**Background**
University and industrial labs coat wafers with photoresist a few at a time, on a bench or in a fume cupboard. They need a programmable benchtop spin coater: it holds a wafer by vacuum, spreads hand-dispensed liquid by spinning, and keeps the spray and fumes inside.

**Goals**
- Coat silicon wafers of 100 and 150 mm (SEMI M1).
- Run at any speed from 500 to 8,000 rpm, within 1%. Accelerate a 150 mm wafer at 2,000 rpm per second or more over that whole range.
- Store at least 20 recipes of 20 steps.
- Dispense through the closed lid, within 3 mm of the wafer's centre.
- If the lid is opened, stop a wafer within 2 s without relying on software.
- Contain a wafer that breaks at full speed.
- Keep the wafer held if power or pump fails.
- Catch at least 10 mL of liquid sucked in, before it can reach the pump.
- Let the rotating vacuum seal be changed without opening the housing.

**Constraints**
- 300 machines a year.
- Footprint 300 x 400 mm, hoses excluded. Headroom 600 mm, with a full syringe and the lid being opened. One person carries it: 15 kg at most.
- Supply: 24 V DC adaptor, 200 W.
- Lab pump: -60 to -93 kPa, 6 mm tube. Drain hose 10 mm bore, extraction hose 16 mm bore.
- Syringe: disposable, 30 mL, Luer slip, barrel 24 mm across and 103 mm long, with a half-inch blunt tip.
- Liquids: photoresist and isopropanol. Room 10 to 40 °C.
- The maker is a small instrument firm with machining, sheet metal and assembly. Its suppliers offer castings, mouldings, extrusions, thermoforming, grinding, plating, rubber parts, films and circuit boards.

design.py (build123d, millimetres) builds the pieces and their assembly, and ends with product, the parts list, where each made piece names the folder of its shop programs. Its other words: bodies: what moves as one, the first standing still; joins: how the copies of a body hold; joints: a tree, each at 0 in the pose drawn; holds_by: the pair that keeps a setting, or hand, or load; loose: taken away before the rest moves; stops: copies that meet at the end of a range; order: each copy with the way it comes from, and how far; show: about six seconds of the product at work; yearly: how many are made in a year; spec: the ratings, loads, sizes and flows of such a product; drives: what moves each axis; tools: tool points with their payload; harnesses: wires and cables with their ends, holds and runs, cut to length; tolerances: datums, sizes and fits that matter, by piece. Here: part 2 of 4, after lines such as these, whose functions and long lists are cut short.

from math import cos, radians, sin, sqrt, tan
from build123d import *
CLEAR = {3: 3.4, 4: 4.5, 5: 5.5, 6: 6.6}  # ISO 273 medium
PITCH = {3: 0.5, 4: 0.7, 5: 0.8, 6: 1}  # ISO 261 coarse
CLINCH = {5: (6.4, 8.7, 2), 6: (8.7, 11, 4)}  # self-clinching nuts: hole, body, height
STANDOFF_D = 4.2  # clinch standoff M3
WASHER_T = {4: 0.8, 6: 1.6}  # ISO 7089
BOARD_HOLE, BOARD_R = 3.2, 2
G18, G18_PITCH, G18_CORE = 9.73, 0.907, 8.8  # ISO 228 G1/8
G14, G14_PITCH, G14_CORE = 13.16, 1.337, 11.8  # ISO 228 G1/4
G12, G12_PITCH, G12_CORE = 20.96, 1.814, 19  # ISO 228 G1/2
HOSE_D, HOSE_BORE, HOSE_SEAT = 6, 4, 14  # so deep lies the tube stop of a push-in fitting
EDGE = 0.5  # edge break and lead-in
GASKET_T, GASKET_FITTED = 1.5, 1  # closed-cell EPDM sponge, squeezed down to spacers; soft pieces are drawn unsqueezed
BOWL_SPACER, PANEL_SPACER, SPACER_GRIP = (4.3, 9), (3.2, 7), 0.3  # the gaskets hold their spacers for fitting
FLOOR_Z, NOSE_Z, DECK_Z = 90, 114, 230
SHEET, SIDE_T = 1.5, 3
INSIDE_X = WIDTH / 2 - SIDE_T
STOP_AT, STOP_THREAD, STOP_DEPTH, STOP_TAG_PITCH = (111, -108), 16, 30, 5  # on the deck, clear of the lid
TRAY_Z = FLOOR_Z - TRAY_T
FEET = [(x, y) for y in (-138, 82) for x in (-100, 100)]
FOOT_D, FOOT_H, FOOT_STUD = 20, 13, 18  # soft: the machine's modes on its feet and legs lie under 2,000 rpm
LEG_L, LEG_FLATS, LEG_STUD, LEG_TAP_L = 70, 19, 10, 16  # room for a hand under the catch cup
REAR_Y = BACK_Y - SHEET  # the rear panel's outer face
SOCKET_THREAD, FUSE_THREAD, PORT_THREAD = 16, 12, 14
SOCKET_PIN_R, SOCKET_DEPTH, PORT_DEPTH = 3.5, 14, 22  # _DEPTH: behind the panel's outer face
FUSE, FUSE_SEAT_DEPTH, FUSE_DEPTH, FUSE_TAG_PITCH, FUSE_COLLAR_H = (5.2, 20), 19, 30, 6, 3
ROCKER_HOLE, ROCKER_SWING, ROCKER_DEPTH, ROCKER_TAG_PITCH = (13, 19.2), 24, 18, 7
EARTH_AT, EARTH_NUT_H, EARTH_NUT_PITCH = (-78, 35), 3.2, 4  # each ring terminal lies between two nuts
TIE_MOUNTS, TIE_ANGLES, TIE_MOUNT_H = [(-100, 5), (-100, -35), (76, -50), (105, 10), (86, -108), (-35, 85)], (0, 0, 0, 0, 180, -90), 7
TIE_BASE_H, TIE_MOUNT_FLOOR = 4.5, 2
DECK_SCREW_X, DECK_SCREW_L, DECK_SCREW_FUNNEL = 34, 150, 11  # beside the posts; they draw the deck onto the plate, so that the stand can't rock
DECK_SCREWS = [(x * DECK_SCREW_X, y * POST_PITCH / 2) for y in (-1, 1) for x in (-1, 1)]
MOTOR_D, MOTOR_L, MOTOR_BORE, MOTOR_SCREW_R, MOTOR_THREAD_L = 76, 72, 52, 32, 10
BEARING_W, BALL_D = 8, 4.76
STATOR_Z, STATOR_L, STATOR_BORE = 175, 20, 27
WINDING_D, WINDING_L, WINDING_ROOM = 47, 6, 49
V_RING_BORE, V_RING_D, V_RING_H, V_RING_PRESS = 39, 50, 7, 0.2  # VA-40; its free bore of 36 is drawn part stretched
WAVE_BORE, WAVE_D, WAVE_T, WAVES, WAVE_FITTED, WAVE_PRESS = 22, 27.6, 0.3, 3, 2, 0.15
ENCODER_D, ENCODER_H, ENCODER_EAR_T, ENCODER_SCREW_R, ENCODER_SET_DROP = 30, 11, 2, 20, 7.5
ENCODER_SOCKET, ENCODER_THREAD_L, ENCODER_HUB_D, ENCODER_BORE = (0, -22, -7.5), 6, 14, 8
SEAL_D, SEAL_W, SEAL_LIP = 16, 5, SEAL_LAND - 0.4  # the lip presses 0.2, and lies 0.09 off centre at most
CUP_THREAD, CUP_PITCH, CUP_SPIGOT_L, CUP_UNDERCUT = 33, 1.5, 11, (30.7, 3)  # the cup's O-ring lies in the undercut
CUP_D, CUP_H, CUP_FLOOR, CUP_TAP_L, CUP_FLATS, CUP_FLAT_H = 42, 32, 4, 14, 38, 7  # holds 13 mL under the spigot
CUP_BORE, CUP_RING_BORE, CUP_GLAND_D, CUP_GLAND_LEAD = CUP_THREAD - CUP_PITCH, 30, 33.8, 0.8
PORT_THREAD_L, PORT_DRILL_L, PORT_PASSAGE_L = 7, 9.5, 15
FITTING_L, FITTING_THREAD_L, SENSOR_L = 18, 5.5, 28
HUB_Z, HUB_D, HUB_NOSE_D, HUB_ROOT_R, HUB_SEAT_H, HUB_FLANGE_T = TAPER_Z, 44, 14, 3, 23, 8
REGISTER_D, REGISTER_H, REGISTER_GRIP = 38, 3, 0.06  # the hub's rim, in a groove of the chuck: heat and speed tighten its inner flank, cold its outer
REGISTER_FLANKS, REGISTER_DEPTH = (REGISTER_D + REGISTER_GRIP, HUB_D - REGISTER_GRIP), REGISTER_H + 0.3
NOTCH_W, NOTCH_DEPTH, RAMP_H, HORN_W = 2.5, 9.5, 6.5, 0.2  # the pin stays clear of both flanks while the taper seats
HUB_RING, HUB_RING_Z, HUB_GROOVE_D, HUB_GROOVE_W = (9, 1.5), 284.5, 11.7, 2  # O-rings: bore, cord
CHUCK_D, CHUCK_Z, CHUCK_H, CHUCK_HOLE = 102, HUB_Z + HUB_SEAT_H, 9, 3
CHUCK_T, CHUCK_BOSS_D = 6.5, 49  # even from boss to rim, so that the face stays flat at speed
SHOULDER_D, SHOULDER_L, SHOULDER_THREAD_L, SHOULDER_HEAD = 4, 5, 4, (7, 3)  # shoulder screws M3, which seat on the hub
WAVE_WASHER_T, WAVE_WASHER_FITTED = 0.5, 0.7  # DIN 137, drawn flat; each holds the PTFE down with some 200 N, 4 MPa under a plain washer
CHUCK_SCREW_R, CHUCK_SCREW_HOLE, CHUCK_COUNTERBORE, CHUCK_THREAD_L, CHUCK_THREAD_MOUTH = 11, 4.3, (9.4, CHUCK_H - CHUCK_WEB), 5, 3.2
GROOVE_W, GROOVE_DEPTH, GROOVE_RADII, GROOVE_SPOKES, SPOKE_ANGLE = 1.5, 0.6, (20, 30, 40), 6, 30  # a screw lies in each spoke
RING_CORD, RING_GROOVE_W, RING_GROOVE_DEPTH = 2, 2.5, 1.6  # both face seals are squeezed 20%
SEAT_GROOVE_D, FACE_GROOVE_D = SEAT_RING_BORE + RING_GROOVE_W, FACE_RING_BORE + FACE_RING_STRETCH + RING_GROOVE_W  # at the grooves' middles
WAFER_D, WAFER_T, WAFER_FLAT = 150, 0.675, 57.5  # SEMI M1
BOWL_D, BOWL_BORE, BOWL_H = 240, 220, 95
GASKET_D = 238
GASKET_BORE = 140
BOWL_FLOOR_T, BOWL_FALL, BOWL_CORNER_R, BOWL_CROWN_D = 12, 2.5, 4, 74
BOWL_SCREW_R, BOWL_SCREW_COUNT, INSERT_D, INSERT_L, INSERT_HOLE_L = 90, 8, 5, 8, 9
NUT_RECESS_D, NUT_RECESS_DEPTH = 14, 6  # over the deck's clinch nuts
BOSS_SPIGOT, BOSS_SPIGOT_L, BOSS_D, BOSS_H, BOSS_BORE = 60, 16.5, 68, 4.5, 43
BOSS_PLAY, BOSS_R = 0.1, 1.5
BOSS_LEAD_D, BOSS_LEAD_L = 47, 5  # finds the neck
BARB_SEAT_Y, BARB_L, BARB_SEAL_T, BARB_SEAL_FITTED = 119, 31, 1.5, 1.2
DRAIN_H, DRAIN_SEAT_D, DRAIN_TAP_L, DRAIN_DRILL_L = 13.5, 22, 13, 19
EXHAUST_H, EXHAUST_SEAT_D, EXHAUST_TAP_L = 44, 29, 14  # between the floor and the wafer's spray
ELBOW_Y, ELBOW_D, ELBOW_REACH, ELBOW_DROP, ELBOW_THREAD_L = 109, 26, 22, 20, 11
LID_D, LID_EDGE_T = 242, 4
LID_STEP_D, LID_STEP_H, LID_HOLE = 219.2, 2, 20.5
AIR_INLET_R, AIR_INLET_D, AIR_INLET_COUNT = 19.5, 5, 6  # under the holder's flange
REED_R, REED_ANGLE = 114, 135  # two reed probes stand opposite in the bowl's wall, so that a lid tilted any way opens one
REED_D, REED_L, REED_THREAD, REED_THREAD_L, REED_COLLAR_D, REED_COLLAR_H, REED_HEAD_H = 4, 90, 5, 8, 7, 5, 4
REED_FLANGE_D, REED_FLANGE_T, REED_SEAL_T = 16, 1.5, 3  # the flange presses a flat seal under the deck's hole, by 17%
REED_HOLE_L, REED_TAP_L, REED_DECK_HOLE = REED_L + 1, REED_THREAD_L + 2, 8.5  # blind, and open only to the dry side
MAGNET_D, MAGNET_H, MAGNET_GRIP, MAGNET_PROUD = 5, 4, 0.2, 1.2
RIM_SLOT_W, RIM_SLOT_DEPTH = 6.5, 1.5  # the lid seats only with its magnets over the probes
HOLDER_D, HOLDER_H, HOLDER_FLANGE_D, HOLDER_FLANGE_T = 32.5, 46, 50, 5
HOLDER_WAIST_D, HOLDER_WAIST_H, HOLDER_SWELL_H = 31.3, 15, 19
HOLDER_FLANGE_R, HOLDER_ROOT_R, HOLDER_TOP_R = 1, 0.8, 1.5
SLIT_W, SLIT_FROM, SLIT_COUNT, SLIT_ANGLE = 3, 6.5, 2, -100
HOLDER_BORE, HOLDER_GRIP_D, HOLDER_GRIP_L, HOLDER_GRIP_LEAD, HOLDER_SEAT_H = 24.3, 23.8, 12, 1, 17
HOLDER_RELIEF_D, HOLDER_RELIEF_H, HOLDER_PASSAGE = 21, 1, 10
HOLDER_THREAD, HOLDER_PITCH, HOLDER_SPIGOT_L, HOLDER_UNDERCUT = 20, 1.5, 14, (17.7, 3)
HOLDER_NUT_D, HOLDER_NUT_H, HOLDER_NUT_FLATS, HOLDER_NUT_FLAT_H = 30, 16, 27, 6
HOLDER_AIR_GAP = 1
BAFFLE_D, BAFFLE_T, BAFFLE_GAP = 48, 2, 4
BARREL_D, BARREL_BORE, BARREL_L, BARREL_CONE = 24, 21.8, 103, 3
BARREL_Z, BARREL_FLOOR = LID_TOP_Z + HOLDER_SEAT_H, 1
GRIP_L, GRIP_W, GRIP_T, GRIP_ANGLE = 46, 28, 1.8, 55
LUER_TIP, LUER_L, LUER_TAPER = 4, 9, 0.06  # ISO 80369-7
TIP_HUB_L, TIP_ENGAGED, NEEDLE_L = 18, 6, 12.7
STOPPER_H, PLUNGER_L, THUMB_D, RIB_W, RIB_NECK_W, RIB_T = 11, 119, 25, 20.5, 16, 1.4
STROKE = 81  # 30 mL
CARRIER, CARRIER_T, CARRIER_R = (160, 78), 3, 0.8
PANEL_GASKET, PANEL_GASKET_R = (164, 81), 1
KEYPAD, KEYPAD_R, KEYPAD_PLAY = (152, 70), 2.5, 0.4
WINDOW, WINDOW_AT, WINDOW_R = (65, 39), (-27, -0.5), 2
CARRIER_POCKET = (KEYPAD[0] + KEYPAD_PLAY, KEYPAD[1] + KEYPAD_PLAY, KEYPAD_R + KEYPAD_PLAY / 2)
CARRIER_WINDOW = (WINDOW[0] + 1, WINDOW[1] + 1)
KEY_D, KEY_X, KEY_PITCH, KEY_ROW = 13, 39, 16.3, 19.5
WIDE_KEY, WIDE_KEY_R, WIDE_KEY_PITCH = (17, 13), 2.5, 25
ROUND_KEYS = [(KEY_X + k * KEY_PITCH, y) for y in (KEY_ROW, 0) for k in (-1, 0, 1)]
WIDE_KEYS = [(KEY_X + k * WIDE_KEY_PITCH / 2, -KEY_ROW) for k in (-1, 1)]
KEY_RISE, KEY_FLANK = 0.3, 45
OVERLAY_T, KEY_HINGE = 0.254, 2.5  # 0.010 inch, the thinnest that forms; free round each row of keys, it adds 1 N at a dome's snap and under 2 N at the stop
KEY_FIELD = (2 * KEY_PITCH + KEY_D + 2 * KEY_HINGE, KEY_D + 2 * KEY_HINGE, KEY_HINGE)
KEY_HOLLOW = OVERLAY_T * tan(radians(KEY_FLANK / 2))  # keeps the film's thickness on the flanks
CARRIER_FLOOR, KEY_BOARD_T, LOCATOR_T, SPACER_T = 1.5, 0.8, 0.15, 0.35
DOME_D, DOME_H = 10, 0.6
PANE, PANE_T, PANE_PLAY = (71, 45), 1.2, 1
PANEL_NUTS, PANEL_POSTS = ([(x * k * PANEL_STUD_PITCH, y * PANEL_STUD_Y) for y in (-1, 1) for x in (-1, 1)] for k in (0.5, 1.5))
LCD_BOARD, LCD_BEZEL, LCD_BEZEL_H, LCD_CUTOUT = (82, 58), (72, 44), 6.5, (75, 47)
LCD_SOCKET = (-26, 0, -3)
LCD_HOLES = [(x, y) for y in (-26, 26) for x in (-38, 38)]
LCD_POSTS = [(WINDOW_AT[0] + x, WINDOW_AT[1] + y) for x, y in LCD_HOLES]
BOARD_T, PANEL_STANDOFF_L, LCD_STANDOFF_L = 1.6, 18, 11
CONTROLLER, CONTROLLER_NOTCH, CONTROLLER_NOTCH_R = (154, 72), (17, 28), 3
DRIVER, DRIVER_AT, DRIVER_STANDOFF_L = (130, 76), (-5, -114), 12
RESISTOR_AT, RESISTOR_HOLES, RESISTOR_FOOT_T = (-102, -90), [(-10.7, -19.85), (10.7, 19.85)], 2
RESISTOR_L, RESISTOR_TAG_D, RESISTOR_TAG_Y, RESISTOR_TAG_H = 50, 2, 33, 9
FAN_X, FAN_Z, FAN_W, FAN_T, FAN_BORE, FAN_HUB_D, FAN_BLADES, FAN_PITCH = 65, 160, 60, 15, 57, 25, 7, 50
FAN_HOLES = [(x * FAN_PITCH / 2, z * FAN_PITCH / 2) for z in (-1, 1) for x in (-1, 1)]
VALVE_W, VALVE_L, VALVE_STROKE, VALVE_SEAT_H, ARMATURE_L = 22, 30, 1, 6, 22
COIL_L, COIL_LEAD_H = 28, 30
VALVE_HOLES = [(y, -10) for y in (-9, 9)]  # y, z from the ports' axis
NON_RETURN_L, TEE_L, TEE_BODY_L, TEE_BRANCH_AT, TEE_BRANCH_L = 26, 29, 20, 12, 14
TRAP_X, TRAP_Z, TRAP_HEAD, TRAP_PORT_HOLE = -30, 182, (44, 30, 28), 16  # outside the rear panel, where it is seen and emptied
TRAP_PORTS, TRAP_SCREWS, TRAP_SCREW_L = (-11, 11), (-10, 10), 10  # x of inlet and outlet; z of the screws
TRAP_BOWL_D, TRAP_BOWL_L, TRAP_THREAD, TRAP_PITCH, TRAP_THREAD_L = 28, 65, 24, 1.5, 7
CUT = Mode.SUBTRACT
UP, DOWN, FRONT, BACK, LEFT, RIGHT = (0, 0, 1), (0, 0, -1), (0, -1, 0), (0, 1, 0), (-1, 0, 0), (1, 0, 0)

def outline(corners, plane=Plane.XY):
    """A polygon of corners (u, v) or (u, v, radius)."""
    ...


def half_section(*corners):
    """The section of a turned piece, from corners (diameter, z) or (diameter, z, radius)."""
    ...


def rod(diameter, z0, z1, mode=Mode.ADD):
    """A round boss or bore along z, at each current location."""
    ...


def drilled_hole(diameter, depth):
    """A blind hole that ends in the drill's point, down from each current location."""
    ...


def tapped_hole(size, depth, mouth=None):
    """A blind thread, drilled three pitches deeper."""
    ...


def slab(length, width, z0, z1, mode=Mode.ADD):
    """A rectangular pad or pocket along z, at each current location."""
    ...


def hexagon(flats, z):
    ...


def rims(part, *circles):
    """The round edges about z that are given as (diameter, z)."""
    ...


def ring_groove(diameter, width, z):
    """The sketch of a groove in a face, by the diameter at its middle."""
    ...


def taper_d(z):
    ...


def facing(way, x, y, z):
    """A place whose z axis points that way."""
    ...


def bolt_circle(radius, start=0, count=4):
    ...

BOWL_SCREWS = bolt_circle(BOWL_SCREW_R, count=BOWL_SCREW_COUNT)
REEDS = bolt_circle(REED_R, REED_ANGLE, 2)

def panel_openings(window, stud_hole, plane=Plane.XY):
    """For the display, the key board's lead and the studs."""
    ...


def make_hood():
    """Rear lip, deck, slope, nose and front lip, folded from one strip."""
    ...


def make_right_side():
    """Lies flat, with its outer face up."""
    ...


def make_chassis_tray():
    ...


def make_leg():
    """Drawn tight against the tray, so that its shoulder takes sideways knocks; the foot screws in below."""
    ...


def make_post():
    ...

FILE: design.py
def make_catch_cup():
    """The lowest point of the vacuum line. It hangs from z = 0, and unscrews by its two flats under the machine."""
    gland, floor = -CUP_UNDERCUT[1], CUP_FLOOR - CUP_H
    with BuildPart() as cup:
        revolve(half_section(
            (0, -CUP_H), (CUP_D, -CUP_H), (CUP_D, 0), (CUP_GLAND_D + 2 * EDGE, 0), (CUP_GLAND_D, -CUP_GLAND_LEAD), (CUP_GLAND_D, gland),
            (CUP_THREAD, gland), (CUP_THREAD, -CUP_TAP_L), (CUP_BORE, -CUP_TAP_L), (CUP_BORE, floor), (0, floor),
        ))
        chamfer(rims(cup, (CUP_D, -CUP_H), (CUP_D, 0)), EDGE)
        with GridLocations(0, CUP_FLATS + CUP_D, 1, 2):
            slab(CUP_D, CUP_D, -CUP_H, CUP_FLAT_H - CUP_H, CUT)
    return cup.part


# ---- Chuck
CHUCK_SCREWS = bolt_circle(CHUCK_SCREW_R, SPOKE_ANGLE, GROOVE_SPOKES)


def make_hub_blank():
    """The chuck's hub as it is turned."""
    under, top = HUB_SEAT_H - HUB_FLANGE_T, HUB_SEAT_H + REGISTER_H
    with BuildPart() as blank:
        revolve(half_section(
            (taper_d(HUB_Z), 0), (HUB_NOSE_D, 0), (HUB_NOSE_D, under, HUB_ROOT_R), (HUB_D, under), (HUB_D, top),
            (REGISTER_D, top), (REGISTER_D, HUB_SEAT_H), (taper_d(CHUCK_Z), HUB_SEAT_H),
        ))
        chamfer(rims(blank, (HUB_D, under), (HUB_D, top), (REGISTER_D, top)), EDGE)
        with Locations((0, 0, HUB_RING_Z - HUB_Z)):
            Cylinder(HUB_GROOVE_D / 2, HUB_GROOVE_W, mode=CUT)
    return blank.part


def make_chuck_hub():
    """Pushed onto the spindle's taper by hand. Its nose is all ramps, which turn the drive pin into the notch from any angle."""
    reach = HUB_NOSE_D / 2 + EDGE
    with BuildPart() as hub:
        add(make_hub_blank())
        extrude(outline([(-RAMP_H, 0), (RAMP_H, 0), (0, RAMP_H)], Plane.YZ), reach, both=True, mode=CUT)  # the vee toward the notch
        for side in (-1, 1):  # the gables, which leave each horn an edge
            extrude(outline([(side * HORN_W / 2, 0), (side * reach, 0), (side * reach, reach - HORN_W / 2)], Plane.XZ), reach, both=True, mode=CUT)
        slab(2 * reach, NOTCH_W, 0, NOTCH_DEPTH, CUT)
        with Locations([(x, y, HUB_SEAT_H) for x, y in CHUCK_SCREWS]):
            tapped_hole(3, CHUCK_THREAD_L, CHUCK_THREAD_MOUTH)
    return hub.part


def make_chuck():
    """Wafer chuck 100. At -80 kPa its face ring grips with some 490 N, where a 150 wafer 0.5 off centre pulls 15."""
    (inner, outer), under = REGISTER_FLANKS, CHUCK_H - CHUCK_T
    with BuildPart() as chuck:
        revolve(half_section((CHUCK_HOLE, 0), (CHUCK_BOSS_D, 0), (CHUCK_BOSS_D, under), (CHUCK_D, under), (CHUCK_D, CHUCK_H), (CHUCK_HOLE, CHUCK_H)))
        chamfer(rims(chuck, (CHUCK_BOSS_D, 0)), EDGE)
        extrude(ring_groove((inner + outer) / 2, (outer - inner) / 2, 0), REGISTER_DEPTH, mode=CUT)
        with BuildSketch(Plane.XY.offset(CHUCK_H)):
            for radius in reversed(GROOVE_RADII):
                Circle(radius + GROOVE_W / 2)
                Circle(radius - GROOVE_W / 2, mode=CUT)
            with PolarLocations(GROOVE_RADII[-1] / 2, GROOVE_SPOKES, SPOKE_ANGLE):
                Rectangle(GROOVE_RADII[-1], GROOVE_W)
        extrude(amount=-GROOVE_DEPTH, mode=CUT)
        extrude(ring_groove(FACE_GROOVE_D, RING_GROOVE_W, CHUCK_H), -RING_GROOVE_DEPTH, mode=CUT)  # inside the flat of a wafer 100
        extrude(ring_groove(SEAT_GROOVE_D, RING_GROOVE_W, 0), RING_GROOVE_DEPTH, mode=CUT)
        with Locations([(x, y, CHUCK_H) for x, y in CHUCK_SCREWS]):
            CounterBoreHole(CHUCK_SCREW_HOLE / 2, CHUCK_COUNTERBORE[0] / 2, CHUCK_COUNTERBORE[1])
    return chuck.part


# ---- Bowl, lid and syringe holder
def make_bowl():
    """The floor falls outward to the drain at the back. Air enters at the lid's middle, and leaves by an elbow that opens just over the floor."""
    crown = BOWL_FLOOR_T + BOWL_FALL
    with BuildPart() as bowl:
        revolve(half_section(
            (BOSS_SPIGOT, 0), (BOWL_D, 0), (BOWL_D, BOWL_H), (BOWL_BORE, BOWL_H),
            (BOWL_BORE, BOWL_FLOOR_T, BOWL_CORNER_R), (BOWL_CROWN_D, crown), (BOSS_SPIGOT, crown),
        ))
        chamfer(rims(bowl, (BOWL_D, 0)), 2 * EDGE)
        chamfer(rims(bowl, (BOWL_D, BOWL_H), (BOWL_BORE, BOWL_H), (BOSS_SPIGOT, crown)), EDGE)
        with Locations(BOWL_SCREWS):
            rod(INSERT_D, 0, INSERT_HOLE_L, CUT)
        with Locations(DECK_SCREWS):
            rod(NUT_RECESS_D, 0, NUT_RECESS_DEPTH, CUT)
        with Locations([facing(DOWN, x, y, 0) for x, y in REEDS]):  # tapped M5
            drilled_hole(REED_THREAD - PITCH[REED_THREAD], REED_HOLE_L)
            rod(REED_THREAD, 0, -REED_TAP_L, CUT)
        with BuildSketch(Plane.XY.offset(BOWL_H)):  # for the magnets, open to the inside
            SlotCenterToCenter(2 * REED_R, RIM_SLOT_W, rotation=REED_ANGLE)
        extrude(amount=-RIM_SLOT_DEPTH, mode=CUT)
        with Locations(facing(BACK, 0, BARB_SEAT_Y, DRAIN_H)):  # G1/4
            rod(DRAIN_SEAT_D, 0, BOWL_D / 2, CUT)
            rod(G14, 0, -DRAIN_TAP_L, CUT)
            rod(G14_CORE, 0, -DRAIN_DRILL_L, CUT)
        with Locations(facing(BACK, 0, BARB_SEAT_Y, EXHAUST_H)):  # G1/2
            rod(EXHAUST_SEAT_D, 0, BOWL_D / 2, CUT)
            rod(G12, 0, -EXHAUST_TAP_L, CUT)
    return bowl.part


def make_bowl_boss():
    """An open standpipe round the spindle's neck, whose V-ring seals on its top."""
    spigot = BOSS_SPIGOT - BOSS_PLAY
    with BuildPart() as boss:
        revolve(half_section(
            (BOSS_LEAD_D, -BOSS_SPIGOT_L), (spigot, -BOSS_SPIGOT_L), (spigot, 0), (BOSS_D, 0), (BOSS_D, BOSS_H, BOSS_R),
            (BOSS_BORE, BOSS_H), (BOSS_BORE, BOSS_LEAD_L - BOSS_SPIGOT_L),
        ))
        chamfer(rims(boss, (spigot, -BOSS_SPIGOT_L)), EDGE)
    return boss.part


def make_bowl_gasket():
    with BuildPart() as gasket:
        with BuildSketch():
            Circle(GASKET_D / 2)
            Circle(GASKET_BORE / 2, mode=CUT)
            with Locations(BOWL_SCREWS):
                Circle((BOWL_SPACER[1] - SPACER_GRIP) / 2, mode=CUT)
            with Locations(REEDS):
                Circle(REED_COLLAR_D / 2, mode=CUT)
        extrude(amount=GASKET_T)
    return gasket.part


AIR_INLETS = bolt_circle(AIR_INLET_R, count=AIR_INLET_COUNT)


def make_lid():
    with BuildPart() as lid:
        rod(LID_D, 0, LID_EDGE_T)
        rod(LID_STEP_D, -LID_STEP_H, 0)
        chamfer(rims(lid, (LID_D, LID_EDGE_T), (LID_STEP_D, -LID_STEP_H)), EDGE)
        Hole(LID_HOLE / 2)
        with Locations(AIR_INLETS):
            Hole(AIR_INLET_D / 2)
        with Locations(REEDS):
            rod(MAGNET_D - MAGNET_GRIP, 0, MAGNET_H - MAGNET_PROUD, CUT)
    return lid.part


def make_syringe_holder():
    """Two fingers bend at the waist and grip the barrel at their tips; a shoulder stops it."""
    neck, neck_l = HOLDER_UNDERCUT
    grip = HOLDER_H - HOLDER_GRIP_L
    with BuildPart() as holder:
        revolve(half_section(
            (HOLDER_PASSAGE, -HOLDER_SPIGOT_L), (HOLDER_THREAD, -HOLDER_SPIGOT_L), (HOLDER_THREAD, -neck_l), (neck, -neck_l), (neck, 0),
            (HOLDER_NUT_D, 0), (HOLDER_NUT_D, HOLDER_AIR_GAP), (HOLDER_FLANGE_D, HOLDER_AIR_GAP),
            (HOLDER_FLANGE_D, HOLDER_FLANGE_T, HOLDER_FLANGE_R), (HOLDER_WAIST_D, HOLDER_FLANGE_T, HOLDER_ROOT_R),
            (HOLDER_WAIST_D, HOLDER_WAIST_H), (HOLDER_D, HOLDER_SWELL_H), (HOLDER_D, HOLDER_H, HOLDER_TOP_R),
            (HOLDER_GRIP_D, HOLDER_H), (HOLDER_GRIP_D, grip), (HOLDER_BORE, grip - HOLDER_GRIP_LEAD), (HOLDER_BORE, HOLDER_SEAT_H),
            (HOLDER_RELIEF_D, HOLDER_SEAT_H), (HOLDER_RELIEF_D, HOLDER_RELIEF_H), (HOLDER_PASSAGE, HOLDER_RELIEF_H),
        ))
        chamfer(rims(holder, (HOLDER_GRIP_D, HOLDER_H)), EDGE)
        chamfer(rims(holder, (HOLDER_THREAD, -HOLDER_SPIGOT_L)), 2 * EDGE)
        with BuildSketch(*[Plane.YZ.rotated((0, 0, k * 360 / SLIT_COUNT)) for k in range(SLIT_COUNT)]):
            with Locations((0, HOLDER_H)):
                SlotOverall(2 * (HOLDER_H - SLIT_FROM), SLIT_W, rotation=90)
        extrude(amount=HOLDER_D, mode=CUT)
    return holder.part


def make_holder_nut():
    """Its baffle spreads the incoming air under the lid. It reaches past the needle, so that the lid can be stood on it."""
    with BuildPart() as nut:
        rod(HOLDER_NUT_D, 0, HOLDER_NUT_H)
        chamfer(rims(nut, (HOLDER_NUT_D, 0), (HOLDER_NUT_D, HOLDER_NUT_H)), EDGE)
        rod(BAFFLE_D, HOLDER_NUT_H - BAFFLE_GAP - BAFFLE_T, HOLDER_NUT_H - BAFFLE_GAP)
        with GridLocations(0, HOLDER_NUT_FLATS + HOLDER_NUT_D, 1, 2):
            slab(HOLDER_NUT_D, HOLDER_NUT_D, 0, HOLDER_NUT_FLAT_H, CUT)
        Hole(HOLDER_THREAD / 2)
    return nut.part


# ---- Keypad and controller
def make_panel_carrier():
    """The narrow frame round the keypad, which lies in its pocket."""
    with BuildPart() as carrier:
        with BuildSketch():
            RectangleRounded(*CARRIER, CARRIER_R)
        extrude(amount=CARRIER_T)
        chamfer(carrier.edges().group_by(Axis.Z)[-1], EDGE)
        with BuildSketch(Plane.XY.offset(CARRIER_FLOOR)):
            RectangleRounded(*CARRIER_POCKET)
        extrude(amount=CARRIER_T, mode=CUT)
        extrude(panel_openings(CARRIER_WINDOW, 3), CARRIER_T, mode=CUT)  # clinch studs M3
    return carrier.part


def make_panel_gasket():
    """Keeps what runs down the slope from the openings behind the keypad."""
    with BuildPart() as gasket:
        with BuildSketch():
            RectangleRounded(*PANEL_GASKET, PANEL_GASKET_R)
        extrude(amount=GASKET_T)
        extrude(panel_openings(LCD_CUTOUT, PANEL_SPACER[1] - SPACER_GRIP), GASKET_T, mode=CUT)
    return gasket.part


def keypad_layer():
    """The outline that key board, locator and spacer share, open for the pane."""
    with BuildSketch() as layer:
        RectangleRounded(*KEYPAD, KEYPAD_R)
        with Locations(WINDOW_AT):
            RectangleRounded(PANE[0] + PANE_PLAY, PANE[1] + PANE_PLAY, WINDOW_R, mode=CUT)
    return layer.sketch


def make_key_board():
    with BuildPart() as board:
        extrude(keypad_layer(), KEY_BOARD_T)
    return board.part


def make_dome_locator():
    """Keeps each dome over its contacts."""
    with BuildPart() as locator:
        extrude(keypad_layer(), LOCATOR_T)
        with Locations(ROUND_KEYS + WIDE_KEYS):
            Hole((DOME_D + KEYPAD_PLAY) / 2)
    return locator.part


def make_keypad_spacer():
    """Carries the overlay, and is open under each whole row of keys, so that they hinge on free film."""
    with BuildPart() as spacer:
        extrude(keypad_layer(), SPACER_T)
        with BuildSketch(), Locations((KEY_X, 0)), GridLocations(0, KEY_ROW, 1, 3):
            RectangleRounded(*KEY_FIELD)
        extrude(amount=SPACER_T, mode=CUT)
    return spacer.part


def key_outlines(z, inset):
    with BuildSketch(Plane.XY.offset(z)) as keys:
        with Locations(ROUND_KEYS):
            Circle(KEY_D / 2 - inset)
        with Locations(WIDE_KEYS):
            RectangleRounded(WIDE_KEY[0] - 2 * inset, WIDE_KEY[1] - 2 * inset, WIDE_KEY_R - inset)
    return keys.sketch


def make_keypad_overlay():
    """Polyester film with eight embossed keys."""
    with BuildPart() as overlay:
        with BuildSketch():
            RectangleRounded(*KEYPAD, KEYPAD_R)
            with Locations(WINDOW_AT):
                RectangleRounded(*WINDOW, WINDOW_R, mode=CUT)
        extrude(amount=OVERLAY_T)
        extrude(key_outlines(OVERLAY_T, 0), KEY_RISE, taper=KEY_FLANK)
        extrude(key_outlines(0, KEY_HOLLOW), KEY_RISE, taper=KEY_FLANK, mode=CUT)
    return overlay.part


def make_display_window():
    with BuildPart() as pane:
        with BuildSketch():
            RectangleRounded(*PANE, WINDOW_R)
        extrude(amount=PANE_T)
    return pane.part


def make_controller_board():
    """Its parts face into the machine, so its y runs down the slope; the notches pass the key and display leads."""
    with BuildPart() as board:
        with BuildSketch():
            RectangleRounded(*CONTROLLER, BOARD_R)
            with GridLocations(CONTROLLER[0], 0, 2, 1):
                RectangleRounded(2 * CONTROLLER_NOTCH[0], CONTROLLER_NOTCH[1], CONTROLLER_NOTCH_R, mode=CUT)
            with Locations([(x, -y) for x, y in PANEL_POSTS + LCD_POSTS]):
                Circle(BOARD_HOLE / 2, mode=CUT)
        extrude(amount=BOARD_T)
    return board.part


# ---- Standard fasteners and bearings
def make_cap_screw(d, length):
    head, key = {4: (7, 3), 6: (10, 5)}[d]  # ISO 4762
    with BuildPart() as screw:
        revolve(half_section((0, -length), (d, -length), (d, 0), (head, 0), (head, d), (0, d)))
        chamfer(rims(screw, (d, -length), (head, d)), d / 10)
        extrude(hexagon(key, d), -0.55 * d, mode=CUT)
    return screw.part


def make_shoulder_screw():
    """M3; origin at the shoulder that seats."""
    head, top = SHOULDER_HEAD[0], SHOULDER_L + SHOULDER_HEAD[1]
    with BuildPart() as screw:
        rod(3, -SHOULDER_THREAD_L, 0)
        rod(SHOULDER_D, 0, SHOULDER_L)
        rod(head, SHOULDER_L, top)
        chamfer(rims(screw, (3, -SHOULDER_THREAD_L), (head, top)), 0.3)
        extrude(hexagon(2, top), -2, mode=CUT)
    return screw.part


def make_button_screw(d, length):
    head, height, key = 1.9 * d, 0.55 * d, {4: 2.5, 5: 3}[d]  # ISO 7380
    with BuildPart() as screw:
        with BuildSketch(Plane.XZ):
            with BuildLine():
                Polyline((0.2 * head, height), (0, height), (0, -length), (d / 2, -length), (d / 2, 0), (head / 2, 0), (head / 2, 0.15 * height))
                RadiusArc((0.2 * head, height), (head / 2, 0.15 * height), 0.6 * head)
            make_face()
        revolve()
        chamfer(rims(screw, (d, -length)), d / 10)
        extrude(hexagon(key, height), -0.6 * height, mode=CUT)
    return screw.part


def make_countersunk_screw(d, length):
    head, key = 2.24 * d, {4: 2.5, 6: 4}[d]  # ISO 10642
    with BuildPart() as screw:
        revolve(half_section((0, -length), (d, -length), (d, (d - head) / 2), (head, 0), (0, 0)))
        chamfer(rims(screw, (d, -length)), d / 10)
        extrude(hexagon(key, 0), -0.44 * d, mode=CUT)
    return screw.part


def make_pan_screw(d, length):
    head, height = {3: (5.6, 2.4)}[d]  # ISO 7045
    with BuildPart() as screw:
        revolve(half_section((0, -length), (d, -length), (d, 0), (head, 0), (head, height, height / 2), (0, height)))
        chamfer(rims(screw, (d, -length)), d / 10)
        with PolarLocations(0, 2, angular_range=180):
            slab(head / 2, d / 5, 0.45 * height, height, CUT)
    return screw.part


def make_set_screw(d, length):
    with BuildPart() as screw:  # ISO 4026
        rod(d, -length, 0)
        chamfer(rims(screw, (d, -length)), d / 10)
        extrude(hexagon(d / 2, 0), -d / 2, mode=CUT)
    return screw.part


def make_nut(d, flats, height):
    """Hexagon nuts, panel nuts and threaded spacers."""
    with BuildPart() as nut:
        extrude(hexagon(flats, 0), height)
        Hole(d / 2)
    return nut.part


def make_lock_nut():
    with BuildPart() as nut:  # ISO 10511 M4
        extrude(hexagon(7, 0), 3.2)
        revolve(half_section((0, 3.2), (6.6, 3.2), (5.6, 5), (0, 5)))
        Hole(4 / 2)
    return nut.part


def make_ring(bore, outside, height):
    """Washers and round spacers."""
    with BuildPart() as ring:
        rod(outside, 0, height)
        Hole(bore / 2)
    return ring.part


def make_inner_ring(bore, shoulder, outside):
    """With its raceway."""
    with BuildPart() as ring:
        rod(shoulder, 0, BEARING_W)
        with Locations((0, 0, BEARING_W / 2)):
            Torus((bore + outside) / 4, BALL_D / 2 + 0.01, mode=CUT)
        Hole(bore / 2)
    return ring.part


def make_outer_ring(bore, shoulder, outside):
    """With its shields and the row of balls."""
    with BuildPart() as ring:
        rod(outside, 0, BEARING_W)
        chamfer(rims(ring, (outside, 0), (outside, BEARING_W)), 0.3)
        Hole((shoulder + 0.6) / 2)
        with Locations((0, 0, BEARING_W / 2)):
            Torus((bore + outside) / 4, BALL_D / 2)
    return ring.part


def make_wave_spring():
    """Preloads both bearings; its crests press into the outer ring below and the nose's roof above."""
    rise, middle = (WAVE_FITTED - WAVE_T) / 2 + WAVE_PRESS, (WAVE_FITTED - WAVE_T) / 2
    with BuildPart() as spring:
        with BuildLine() as edges:
            for d in (WAVE_BORE, WAVE_D):
                Spline([(x, y, middle + rise * cos(radians(45 * k))) for k, (x, y) in enumerate(bolt_circle(d / 2, count=8 * WAVES))], periodic=True)
        extrude(Face.make_surface_from_curves(*edges.edges()), WAVE_T, dir=UP)
    return spring.part


def make_clinch_nut(d):
    shank, body, height = CLINCH[d]
    with BuildPart() as nut:
        revolve(half_section((d, -0.9), (shank, -0.9), (shank, 0), (body, 0), (body, height), (d, height)))
    return nut.part


def make_pin(d, length):
    """Dowels, flush clinch studs and magnets."""
    with BuildPart() as pin:
        rod(d, 0, length)
        chamfer(rims(pin, (d, length)), d / 10)
    return pin.part


def make_insert():
    with BuildPart() as insert:
        rod(INSERT_D, -INSERT_L, 0)
        Hole(4 / 2)
    return insert.part


def make_circlip(bore, outside, thickness):
    with BuildPart() as clip:  # without its eyes
        with BuildSketch():
            Circle(outside / 2)
            Circle(bore / 2, mode=CUT)
            Rectangle(outside, bore / 4, align=(Align.MIN, Align.CENTER), mode=CUT)
        extrude(amount=thickness)
    return clip.part


def make_o_ring(bore, cord):
    with BuildPart() as ring:
        Torus((bore + cord) / 2, cord / 2)
    return ring.part


def make_lip_seal():
    with BuildPart() as seal:
        revolve(half_section((SEAL_D, 0), (SEAL_D, SEAL_W), (13.5, SEAL_W), (13.5, 1.5), (8.5, 1.5), (7.5, 4.2), (SEAL_LIP, 4.2), (SEAL_LIP, 3.4), (7, 0)))
    return seal.part


def make_v_ring():
    """Its body grips the neck, and its lip presses on z = 0."""
    with BuildPart() as ring:
        revolve(half_section(
            (V_RING_BORE, 1.5), (V_RING_D - 1, -V_RING_PRESS), (V_RING_D, 0.5), (43, 2.6), (V_RING_D, 3), (V_RING_D, 4), (46, V_RING_H), (V_RING_BORE, V_RING_H),
        ))
    return ring.part


# ---- Bought units, at their catalogue sizes
def make_foot():
    with BuildPart() as foot:
        revolve(half_section((0, 0), (FOOT_D, 0, 1), (FOOT_D, FOOT_H), (0, FOOT_H)))
        rod(6, FOOT_H, FOOT_H + FOOT_STUD)
    return foot.part

def make_stator():
    with BuildPart() as stator:
        top, eye = STATOR_L + WINDING_L, STATOR_BORE + 3
        revolve(half_section((eye, -WINDING_L, 2.5), (WINDING_D, -WINDING_L, 2.5), (WINDING_D, top, 2.5), (eye, top, 2.5)))
        rod(MOTOR_BORE - 0.04, 0, STATOR_L)
        Hole(STATOR_BORE / 2)
        with PolarLocations(STATOR_BORE / 2, 6):
            slab(2.5, 2, 0, STATOR_L, CUT)
    return stator.part


def make_encoder_case():
    """Hangs from z = 0; its socket opens toward -y."""
    with BuildPart() as case:
        rod(ENCODER_D, -ENCODER_H, 0)
        with BuildSketch():
            SlotCenterToCenter(2 * ENCODER_SCREW_R, 8)
            with GridLocations(2 * ENCODER_SCREW_R, 0, 2, 1):
                Circle(CLEAR[3] / 2, mode=CUT)
        extrude(amount=-ENCODER_EAR_T)
        with Locations((0, -ENCODER_D / 2)):
            slab(15, 14, -ENCODER_H, -4)
        with Locations(ENCODER_SOCKET):  # JST GH 8
            Box(11.6, 6.4, 4.6, mode=CUT)
        rod(25, -4.5, -2.5, CUT)
        Hole(15.5 / 2)
        with Locations(facing(BACK, 0, 0, -ENCODER_SET_DROP)):  # for the key
            rod(3.4, 0, ENCODER_D, CUT)
    return case.part


def make_encoder_disc():
    with BuildPart() as disc:
        rod(ENCODER_HUB_D, -ENCODER_H + 0.5, -1)
        rod(24, -3.8, -3.2)
        Hole((ENCODER_BORE + 0.02) / 2)
        with Locations(facing(BACK, 0, 0, -ENCODER_SET_DROP)):
            rod(3, 0, ENCODER_D, CUT)
    return disc.part


def make_push_fitting(length):
    with BuildPart() as fitting:
        extrude(hexagon(13, 0), 7)
        revolve(half_section(
            (0, -FITTING_THREAD_L), (G18, -FITTING_THREAD_L), (G18, 0), (12, 0), (12, length - 3), (8, length - 3),
            (8, length - 1.5), (11.5, length - 1.5), (11.5, length), (0, length),
        ))
        rod(HOSE_D, length - HOSE_SEAT, length, CUT)
        Hole(HOSE_BORE / 2)
    return fitting.part


def make_sensor_tee():
    """The banjo's body, which is held at any angle while its bolt is drawn tight. Its branch points to -y."""
    with BuildPart() as tee:
        rod(16, 0, TEE_BODY_L)
        with Locations(facing(FRONT, 0, 0, TEE_BRANCH_AT)):
            rod(13, 0, TEE_BRANCH_L)
            rod(G18, TEE_BRANCH_L - PORT_THREAD_L, TEE_BRANCH_L, CUT)
            rod(HOSE_BORE - 1, 0, TEE_BRANCH_L, CUT)
        rod(12, TEE_BRANCH_AT - 4, TEE_BRANCH_AT + 4, CUT)
        Hole(9.9 / 2)
    return tee.part


def make_tee_bolt():
    """Hollow, with a port in its head."""
    with BuildPart() as bolt:
        rod(G18, -FITTING_THREAD_L, TEE_BODY_L)
        extrude(hexagon(14, TEE_BODY_L), TEE_L - TEE_BODY_L)
        rod(G18, TEE_L - PORT_THREAD_L, TEE_L, CUT)
        Hole(HOSE_BORE / 2)
        with Locations(facing(FRONT, 0, 0, TEE_BRANCH_AT)):
            Hole((HOSE_BORE - 1) / 2)
    return bolt.part


def make_vacuum_port():
    with BuildPart() as port:
        extrude(hexagon(17, 0), 4)
        revolve(half_section(
            (0, -PORT_DEPTH), (11.5, -PORT_DEPTH), (11.5, -20.5), (8, -20.5), (8, -19), (PORT_THREAD, -19), (PORT_THREAD, 7),
            (8, 7), (8, 8.5), (11.5, 8.5), (11.5, 10), (0, 10),
        ))
        rod(HOSE_D, -4, 10, CUT)
        rod(HOSE_D, -PORT_DEPTH, HOSE_SEAT - PORT_DEPTH, CUT)
        Hole(HOSE_BORE / 2)
    return port.part


def make_vacuum_sensor():
    with BuildPart() as sensor:
        extrude(hexagon(17, 0), 7)
        revolve(half_section((0, -FITTING_THREAD_L), (G18, -FITTING_THREAD_L), (G18, 0), (16, 0), (16, 24, 1), (7, 24), (6, SENSOR_L), (0, SENSOR_L)))
        rod(3, -FITTING_THREAD_L, 0, CUT)
    return sensor.part


def make_valve_body():
    """Pump port at -y, chuck port at +y, vent through the core on top. Unpowered, its spring shuts the vent, and the wafer stays held."""
    roof = VALVE_SEAT_H + ARMATURE_L + VALVE_STROKE
    with BuildPart() as valve:
        slab(VALVE_W, VALVE_L, -14, 10)
        with BuildSketch(Plane.XY.offset(11)):  # coil
            RectangleRounded(VALVE_W, COIL_L, 4)
        extrude(amount=29)
        rod(14, 10, 46)
        rod(9, VALVE_SEAT_H - 1, roof, CUT)
        rod(4, 0, VALVE_SEAT_H)
        rod(2.5, -1.25, 46, CUT)
        with Locations((0, 3.6)):
            rod(2.5, -1.25, VALVE_SEAT_H + 2, CUT)
        for way, side, reach in ((FRONT, -1, VALVE_L / 2), (BACK, 1, VALVE_L / 2 - 3.6)):
            with Locations(facing(way, 0, side * VALVE_L / 2, 0)):
                rod(G18, 0, -PORT_THREAD_L, CUT)
                rod(2.2, 0, -reach, CUT)
        with Locations([facing(RIGHT, 0, y, z) for y, z in VALVE_HOLES]):
            Hole(CLEAR[3] / 2)
    return valve.part


def make_valve_armature():
    with BuildPart() as armature:
        rod(8.8, 0, ARMATURE_L)
        slab(10, 7, 0, ARMATURE_L, Mode.INTERSECT)  # flats pass the vent air
    return armature.part


def make_trap_head():
    """Origin between the ports, on the face that lies on the rear panel. A dip tube hangs from the inlet, the filter element from the outlet."""
    wide, deep, high = TRAP_HEAD
    spigot_end = -high / 2 - TRAP_THREAD_L
    with BuildPart() as head:
        with BuildSketch():
            with Locations((0, deep / 2)):
                RectangleRounded(wide, deep, 3)
        extrude(amount=high / 2, both=True)
        with Locations((0, deep / 2)):
            rod(TRAP_THREAD, spigot_end, 0)
        for x, d, length in ((-7, 6, 16), (7, 8, 8)):
            with Locations((x, deep / 2)):
                rod(d, spigot_end - length, spigot_end)
                rod(HOSE_BORE, spigot_end - length, 0, CUT)
        with Locations([facing(FRONT, x, 0, 0) for x in TRAP_PORTS]):
            rod(G18, 0, -PORT_THREAD_L, CUT)
            rod(G18_CORE, 0, -deep / 2 - HOSE_BORE, CUT)
        with Locations([facing(FRONT, 0, 0, z) for z in TRAP_SCREWS]):
            rod(4, 0, -TRAP_SCREW_L, CUT)
    return head.part


def make_trap_bowl():
    """Hangs from z = 0."""
    with BuildPart() as bowl:
        revolve(half_section((0, -TRAP_BOWL_L), (TRAP_BOWL_D, -TRAP_BOWL_L, 6), (TRAP_BOWL_D, 0), (TRAP_THREAD, 0), (TRAP_THREAD, 2 - TRAP_BOWL_L, 4), (0, 2 - TRAP_BOWL_L)))
    return bowl.part


def make_barb(thread_d, thread_l, flats, hose_bore, bore):
    root, crest = hose_bore - 0.4, hose_bore + 1.2
    with BuildPart() as barb:
        extrude(hexagon(flats, 0), 7)
        teeth = [corner for z in (13, 19, 25) for corner in ((root, z), (crest, z))]
        revolve(half_section((0, -thread_l), (thread_d, -thread_l), (thread_d, 0), (root, 0), *teeth, (root, BARB_L), (0, BARB_L)))
        Hole(bore / 2)
    return barb.part


def make_exhaust_elbow():
    """Origin at its threaded mouth. It opens downward, so that spray and what runs down the wall stay out of the exhaust."""
    with BuildPart() as elbow:
        with BuildLine(Plane.YZ) as way:
            FilletPolyline((0, 0), (-ELBOW_REACH, 0), (-ELBOW_REACH, -ELBOW_DROP), radius=ELBOW_D / 2 + EDGE)
        with BuildSketch(Plane.XZ):
            Circle(ELBOW_D / 2)
            Circle(G12_CORE / 2, mode=CUT)
        sweep(path=way.line)
        with Locations(facing(BACK, 0, 0, 0)):
            rod(G12, 0, -ELBOW_THREAD_L, CUT)
    return elbow.part


def make_fan_case():
    """The air enters at z = 0, and leaves past the four struts."""
    with BuildPart() as case:
        with BuildSketch():
            RectangleRounded(FAN_W, FAN_W, (FAN_W - FAN_PITCH) / 2)
            Circle(FAN_BORE / 2, mode=CUT)
            with Locations(FAN_HOLES):
                Circle(CLEAR[4] / 2, mode=CUT)
        extrude(amount=FAN_T)
        with BuildSketch(Plane.XY.offset(FAN_T)):
            Circle(FAN_HUB_D / 2)
            with PolarLocations(FAN_W / 4, 4, 45):
                Rectangle(FAN_W / 2, 3)
        extrude(amount=-2)
        rod(FAN_HUB_D - 5, 4, FAN_T)
        Hole(3.1 / 2)
    return case.part


def make_fan_rotor():
    with BuildPart() as rotor:
        with PolarLocations(FAN_BORE / 3, FAN_BLADES), Locations(Location((0, 0, 6.5), (-35, 0, 0))):
            Box(FAN_BORE / 3, 15, 1)
        rod(FAN_BORE - 2, 0, FAN_T, Mode.INTERSECT)
        rod(FAN_HUB_D, 1, FAN_T - 3)
        rod(FAN_HUB_D - 4, 3, FAN_T, CUT)
        rod(3, 3, FAN_T - 1)
    return rotor.part


def make_power_socket():
    with BuildPart() as socket:
        revolve(half_section((0, -9), (SOCKET_THREAD, -9), (SOCKET_THREAD, 0), (19, 0), (19, 2), (15.5, 2), (15.5, 8), (12.5, 8), (12.5, -2), (0, -2)))
        with PolarLocations(SOCKET_PIN_R, 3, 90):
            rod(2, -SOCKET_DEPTH, 6)
    return socket.part


def make_fuse_holder():
    with BuildPart() as holder:
        revolve(half_section(
            (0, -24), (10, -24), (10, -10), (FUSE_THREAD, -10), (FUSE_THREAD, 0), (15, 0), (15, FUSE_COLLAR_H),
            (9, FUSE_COLLAR_H), (9, -4), (5.6, -4), (5.6, -FUSE_SEAT_DEPTH), (0, -FUSE_SEAT_DEPTH),
        ))
        with GridLocations(0, FUSE_TAG_PITCH, 1, 2):
            slab(2.8, 0.5, -FUSE_DEPTH, -24)
    return holder.part


def make_fuse_cap():
    with BuildPart() as cap:
        revolve(half_section((5.3, -6), (9, -6), (9, 0), (13, 0), (13, 6, 1), (0, 6), (0, -2), (5.3, -2)))
        slab(9, 1.2, 4.5, 6, CUT)
    return cap.part


def make_power_switch_case():
    wide, high = ROCKER_HOLE[0] - 0.2, ROCKER_HOLE[1] - 0.2
    with BuildPart() as case:
        slab(15, 21, 0, 2)
        slab(wide, high, -11, 0)
        catches = [(-high / 2, -8), (high / 2, -8), (high / 2 + 0.6, -SHEET), (-high / 2 - 0.6, -SHEET)]
        extrude(outline(catches, Plane.YZ), 3, both=True)
        slab(10.4, 16.4, -6, 2, CUT)
        with Locations(facing(RIGHT, 0, 0, 0)):
            rod(2.1, -6, 6, CUT)
        with GridLocations(0, ROCKER_TAG_PITCH, 1, 2):
            slab(0.8, 4.8, -ROCKER_DEPTH, -11)
    return case.part


def make_power_switch_rocker():
    with BuildPart() as rocker:
        extrude(outline([(-7.2, -1.5), (7.2, -1.5), (7.2, 5), (0, 3.8), (-7.2, 5)], Plane.YZ), 5, both=True)
        with Locations(facing(RIGHT, 0, 0, 0)):
            rod(2, -5.9, 5.9)
    return rocker.part


def make_stop_button():
    """Origin on the deck; drawn released, and in one piece."""
    with BuildPart() as button:
        revolve(half_section(
            (0, -24), (14, -24), (14, -10), (STOP_THREAD, -10), (STOP_THREAD, 0), (22, 0), (22, 3),
            (18, 3), (18, 9), (29, 9), (29, 17, 3), (0, 17),
        ))
        with GridLocations(0, STOP_TAG_PITCH, 1, 2):
            slab(2.8, 0.5, -STOP_DEPTH, -24)
    return button.part


def make_reed_probe():
    """Origin at the collar that seats under the bowl; the contact lies in the stem's tip."""
    with BuildPart() as probe:
        revolve(half_section(
            (0, -REED_COLLAR_H), (REED_COLLAR_D, -REED_COLLAR_H), (REED_COLLAR_D, 0), (REED_THREAD, 0), (REED_THREAD, REED_THREAD_L),
            (REED_D, REED_THREAD_L), (REED_D, REED_L, 1), (0, REED_L),
        ))
        rod(REED_FLANGE_D, -REED_COLLAR_H - REED_FLANGE_T, -REED_COLLAR_H)
        extrude(hexagon(8, -REED_COLLAR_H - REED_FLANGE_T), -REED_HEAD_H)
    return probe.part


def make_brake_resistor():
    with BuildPart() as resistor:
        extrude(outline([(-7.5, 0), (7.5, 0), (7.5, 16, 3), (-7.5, 16, 3)], Plane.XZ), RESISTOR_L / 2, both=True)
        with GridLocations(2.5, 0, 3, 1):
            slab(1, RESISTOR_L, 14.5, 16, CUT)
        with Locations(RESISTOR_HOLES):
            slab(8, 10.3, 0, RESISTOR_FOOT_T)
            rod(CLEAR[3], 0, RESISTOR_FOOT_T, CUT)
        with Locations(facing(BACK, 0, 0, RESISTOR_TAG_H - RESISTOR_TAG_D / 2)):
            Cylinder(RESISTOR_TAG_D / 2, 2 * (RESISTOR_TAG_Y + RESISTOR_TAG_D))
    return resistor.part


def make_tie_mount():
    """A screwed saddle: the bundle lies along y, and the tie passes under the bridges."""
    with BuildPart() as mount:
        slab(10, 15, 0, TIE_MOUNT_H)
        slab(10, 5, 3, 5, CUT)
        rod(6.4, TIE_MOUNT_FLOOR, TIE_MOUNT_H, CUT)
        Hole(CLEAR[3] / 2)
    return mount.part


def make_tie_base():
    """Self-adhesive: the bundle lies along y, and the tie passes under the bridge."""
    with BuildPart() as base:
        slab(19, 19, 0, 1.8)
        slab(8, 9, 0, TIE_BASE_H)
        slab(8, 4.5, 1.8, TIE_BASE_H - 1.2, CUT)
    return base.part


def make_display():
    """Its socket is on the back and opens toward -x."""
    with BuildPart() as display:
        slab(*LCD_BOARD, 0, BOARD_T)
        slab(*LCD_BEZEL, BOARD_T, BOARD_T + LCD_BEZEL_H)
        with Locations(LCD_SOCKET):  # JST PH 8
            Box(8, 20, 6, align=(Align.MIN, Align.CENTER, Align.CENTER))
            Box(9.4, 18.2, 4.8, mode=CUT)
        with Locations(LCD_HOLES):
            Hole(BOARD_HOLE / 2)
    return display.part


def make_key_dome():
    with BuildPart() as dome:
        with BuildSketch(Plane.XZ):
            with BuildLine():
                TangentArc((0, DOME_H), (DOME_D / 2, 0.1), tangent=(1, 0))
                TangentArc((0, DOME_H - 0.1), (DOME_D / 2 - 0.3, 0), tangent=(1, 0))
                Polyline((DOME_D / 2 - 0.3, 0), (DOME_D / 2, 0), (DOME_D / 2, 0.1))
                Line((0, DOME_H - 0.1), (0, DOME_H))
            make_face()
        revolve()
        rod(2, DOME_H - 0.05, LOCATOR_T + SPACER_T + KEY_RISE)  # actuator pip
    return dome.part


def make_syringe_barrel():
    """Origin at the shoulder that stands in the holder."""
    root, tip = -BARREL_CONE, -BARREL_CONE - LUER_L
    bead = BARREL_FLOOR + STOPPER_H + RIB_T + STROKE
    with BuildPart() as barrel:
        with BuildSketch(Plane.XY.offset(BARREL_L)):
            Ellipse(GRIP_L / 2, GRIP_W / 2)
            Circle(BARREL_BORE / 2, mode=CUT)
        extrude(amount=-GRIP_T)
        revolve(half_section(
            (2, tip), (LUER_TIP, tip), (LUER_TIP + LUER_TAPER * LUER_L, root), (20, 0), (BARREL_D, 0), (BARREL_D, BARREL_L), (BARREL_BORE, BARREL_L),
            (BARREL_BORE, bead + 2), (RIB_W + 0.3, bead), (BARREL_BORE, bead), (BARREL_BORE, BARREL_FLOOR), (19, BARREL_FLOOR), (2, root + BARREL_FLOOR),
        ))
    return barrel.part


def make_syringe_stopper():
    lip, waist = BARREL_BORE + 0.2, BARREL_BORE - 1
    with BuildPart() as stopper:
        revolve(half_section(
            (0, -BARREL_CONE), (18, 0), (lip, 0), (lip, 2.5), (waist, 3.5), (waist, STOPPER_H - 3.5),
            (lip, STOPPER_H - 2.5), (lip, STOPPER_H), (10, STOPPER_H), (10, 7), (14, 7), (14, 4), (0, 4),
        ))
    return stopper.part


def make_syringe_plunger():
    """Origin at the stopper's seat."""
    top = PLUNGER_L - 1
    with BuildPart() as plunger:
        disc = BARREL_BORE - 0.3
        revolve(half_section((0, 4), (14, 4), (14, 7), (10, 7), (10, STOPPER_H), (disc, STOPPER_H), (disc, STOPPER_H + RIB_T), (0, STOPPER_H + RIB_T)))
        edge = [(RIB_W / 2, STOPPER_H + RIB_T), (RIB_W / 2, top - 30), (RIB_NECK_W / 2, top - 20), (RIB_NECK_W / 2, top - 2)]
        for plane in (Plane.XZ, Plane.YZ):
            extrude(outline(edge + [(-x, z) for x, z in reversed(edge)], plane), RIB_T / 2, both=True)
        revolve(half_section((0, top - 2), (THUMB_D, top - 2, 0.6), (THUMB_D, top, 0.6), (0, top)))
    return plunger.part


def make_dispensing_tip():
    """Origin at the end of the Luer cone."""
    top, nose = TIP_ENGAGED, TIP_ENGAGED - TIP_HUB_L
    with BuildPart() as tip:
        revolve(half_section(
            (0.9, nose - NEEDLE_L), (1.3, nose - NEEDLE_L), (1.3, nose), (3, nose), (3.6, -6), (5.6, -3), (6, top - 1), (7.6, top - 1), (7.6, top),
            (LUER_TIP + LUER_TAPER * top, top), (LUER_TIP - 2 * LUER_TAPER, -2), (0.9, -6),
        ))
    return tip.part


def make_wafer():
    with BuildPart() as wafer:
        with BuildSketch():
            Circle(WAFER_D / 2)
            with Locations((0, -sqrt(WAFER_D**2 - WAFER_FLAT**2) / 2)):
                Rectangle(WAFER_D, WAFER_D, align=(Align.CENTER, Align.MAX), mode=CUT)
        extrude(amount=WAFER_T)
    return wafer.part


if __name__ == "__main__":
    m5_button, m5_long_button = make_button_screw(5, 8), make_button_screw(5, 10)
    m4_button, m4_long_button, m4_lock_nut = make_button_screw(4, 10), make_button_screw(4, 25), make_lock_nut()
    m3_shoulder, m4_cap, m6_long_cap = make_shoulder_screw(), make_cap_screw(4, 12), make_cap_screw(6, DECK_SCREW_L)
    m6_countersunk = make_countersunk_screw(6, 20)
    m3_short_pan, m3_pan, m3_long_pan = make_pan_screw(3, 5), make_pan_screw(3, 6), make_pan_screw(3, 25)
    m4_washer, m6_washer = make_ring(4.3, 9, WASHER_T[4]), make_ring(6.4, 12, WASHER_T[6])
    m4_wave_washer, reed_seal = make_ring(4.3, 9, WAVE_WASHER_T), make_ring(REED_COLLAR_D, REED_FLANGE_D, REED_SEAL_T)
    m3_nut, m4_nut, m6_thin_nut = make_nut(3, 5.5, 2.4), make_nut(4, 7, EARTH_NUT_H), make_nut(6, 10, 3)
    m5_clinch, m6_clinch, m3_stud = make_clinch_nut(5), make_clinch_nut(6), make_pin(3, 8)
    driver_standoff, reed_probe, magnet = make_ring(3, STANDOFF_D, DRIVER_STANDOFF_L), make_reed_probe(), make_pin(MAGNET_D, MAGNET_H)
    bowl_spacer, panel_spacer = make_ring(*BOWL_SPACER, GASKET_FITTED), make_ring(*PANEL_SPACER, GASKET_FITTED)
    panel_standoff, display_standoff = make_nut(3, 5.5, PANEL_STANDOFF_L), make_nut(3, 5.5, LCD_STANDOFF_L)
    foot, leg, post, insert = make_foot(), make_leg(), make_post(), make_insert()
    fitting, tie_mount, tie_base, dome = make_push_fitting(FITTING_L), make_tie_mount(), make_tie_base(), make_key_dome()
    under_deck, behind_rear = DECK_Z - SHEET, REAR_Y - SHEET
    sides = ((RIGHT, 1), (LEFT, -1))

    assembly = Compound(children=[
        Location() * make_chassis_tray(),  # Chassis tray-1
        *[Pos(x, y, TRAY_Z - LEG_L) * leg for x, y in FEET],  # Leg
        *[Pos(x, y, 0) * foot for x, y in FEET],  # Levelling foot
        *[Pos(x, y, FLOOR_Z) * m6_clinch for x, y in FEET],  # Foot clinch nut
        *[facing(DOWN, x, y, TRAY_Z - LEG_L) * m6_thin_nut for x, y in FEET],  # Foot lock nut
        Pos(*EARTH_AT, TRAY_Z) * make_pin(4, 16),  # Earth stud-1
        *[Pos(*EARTH_AT, FLOOR_Z + k * EARTH_NUT_PITCH) * m4_nut for k in range(3)],  # Earth nut
        *[Location((x, y, FLOOR_Z), angle) * tie_mount for (x, y), angle in zip(TIE_MOUNTS, TIE_ANGLES)],  # Tie mount
        *[Pos(x, y, FLOOR_Z + TIE_MOUNT_FLOOR) * m3_short_pan for x, y in TIE_MOUNTS],  # Tie mount screw

        Location() * make_hood(),  # Hood-1
        Plane.YZ.offset(INSIDE_X).location * make_right_side(),  # Right side-1
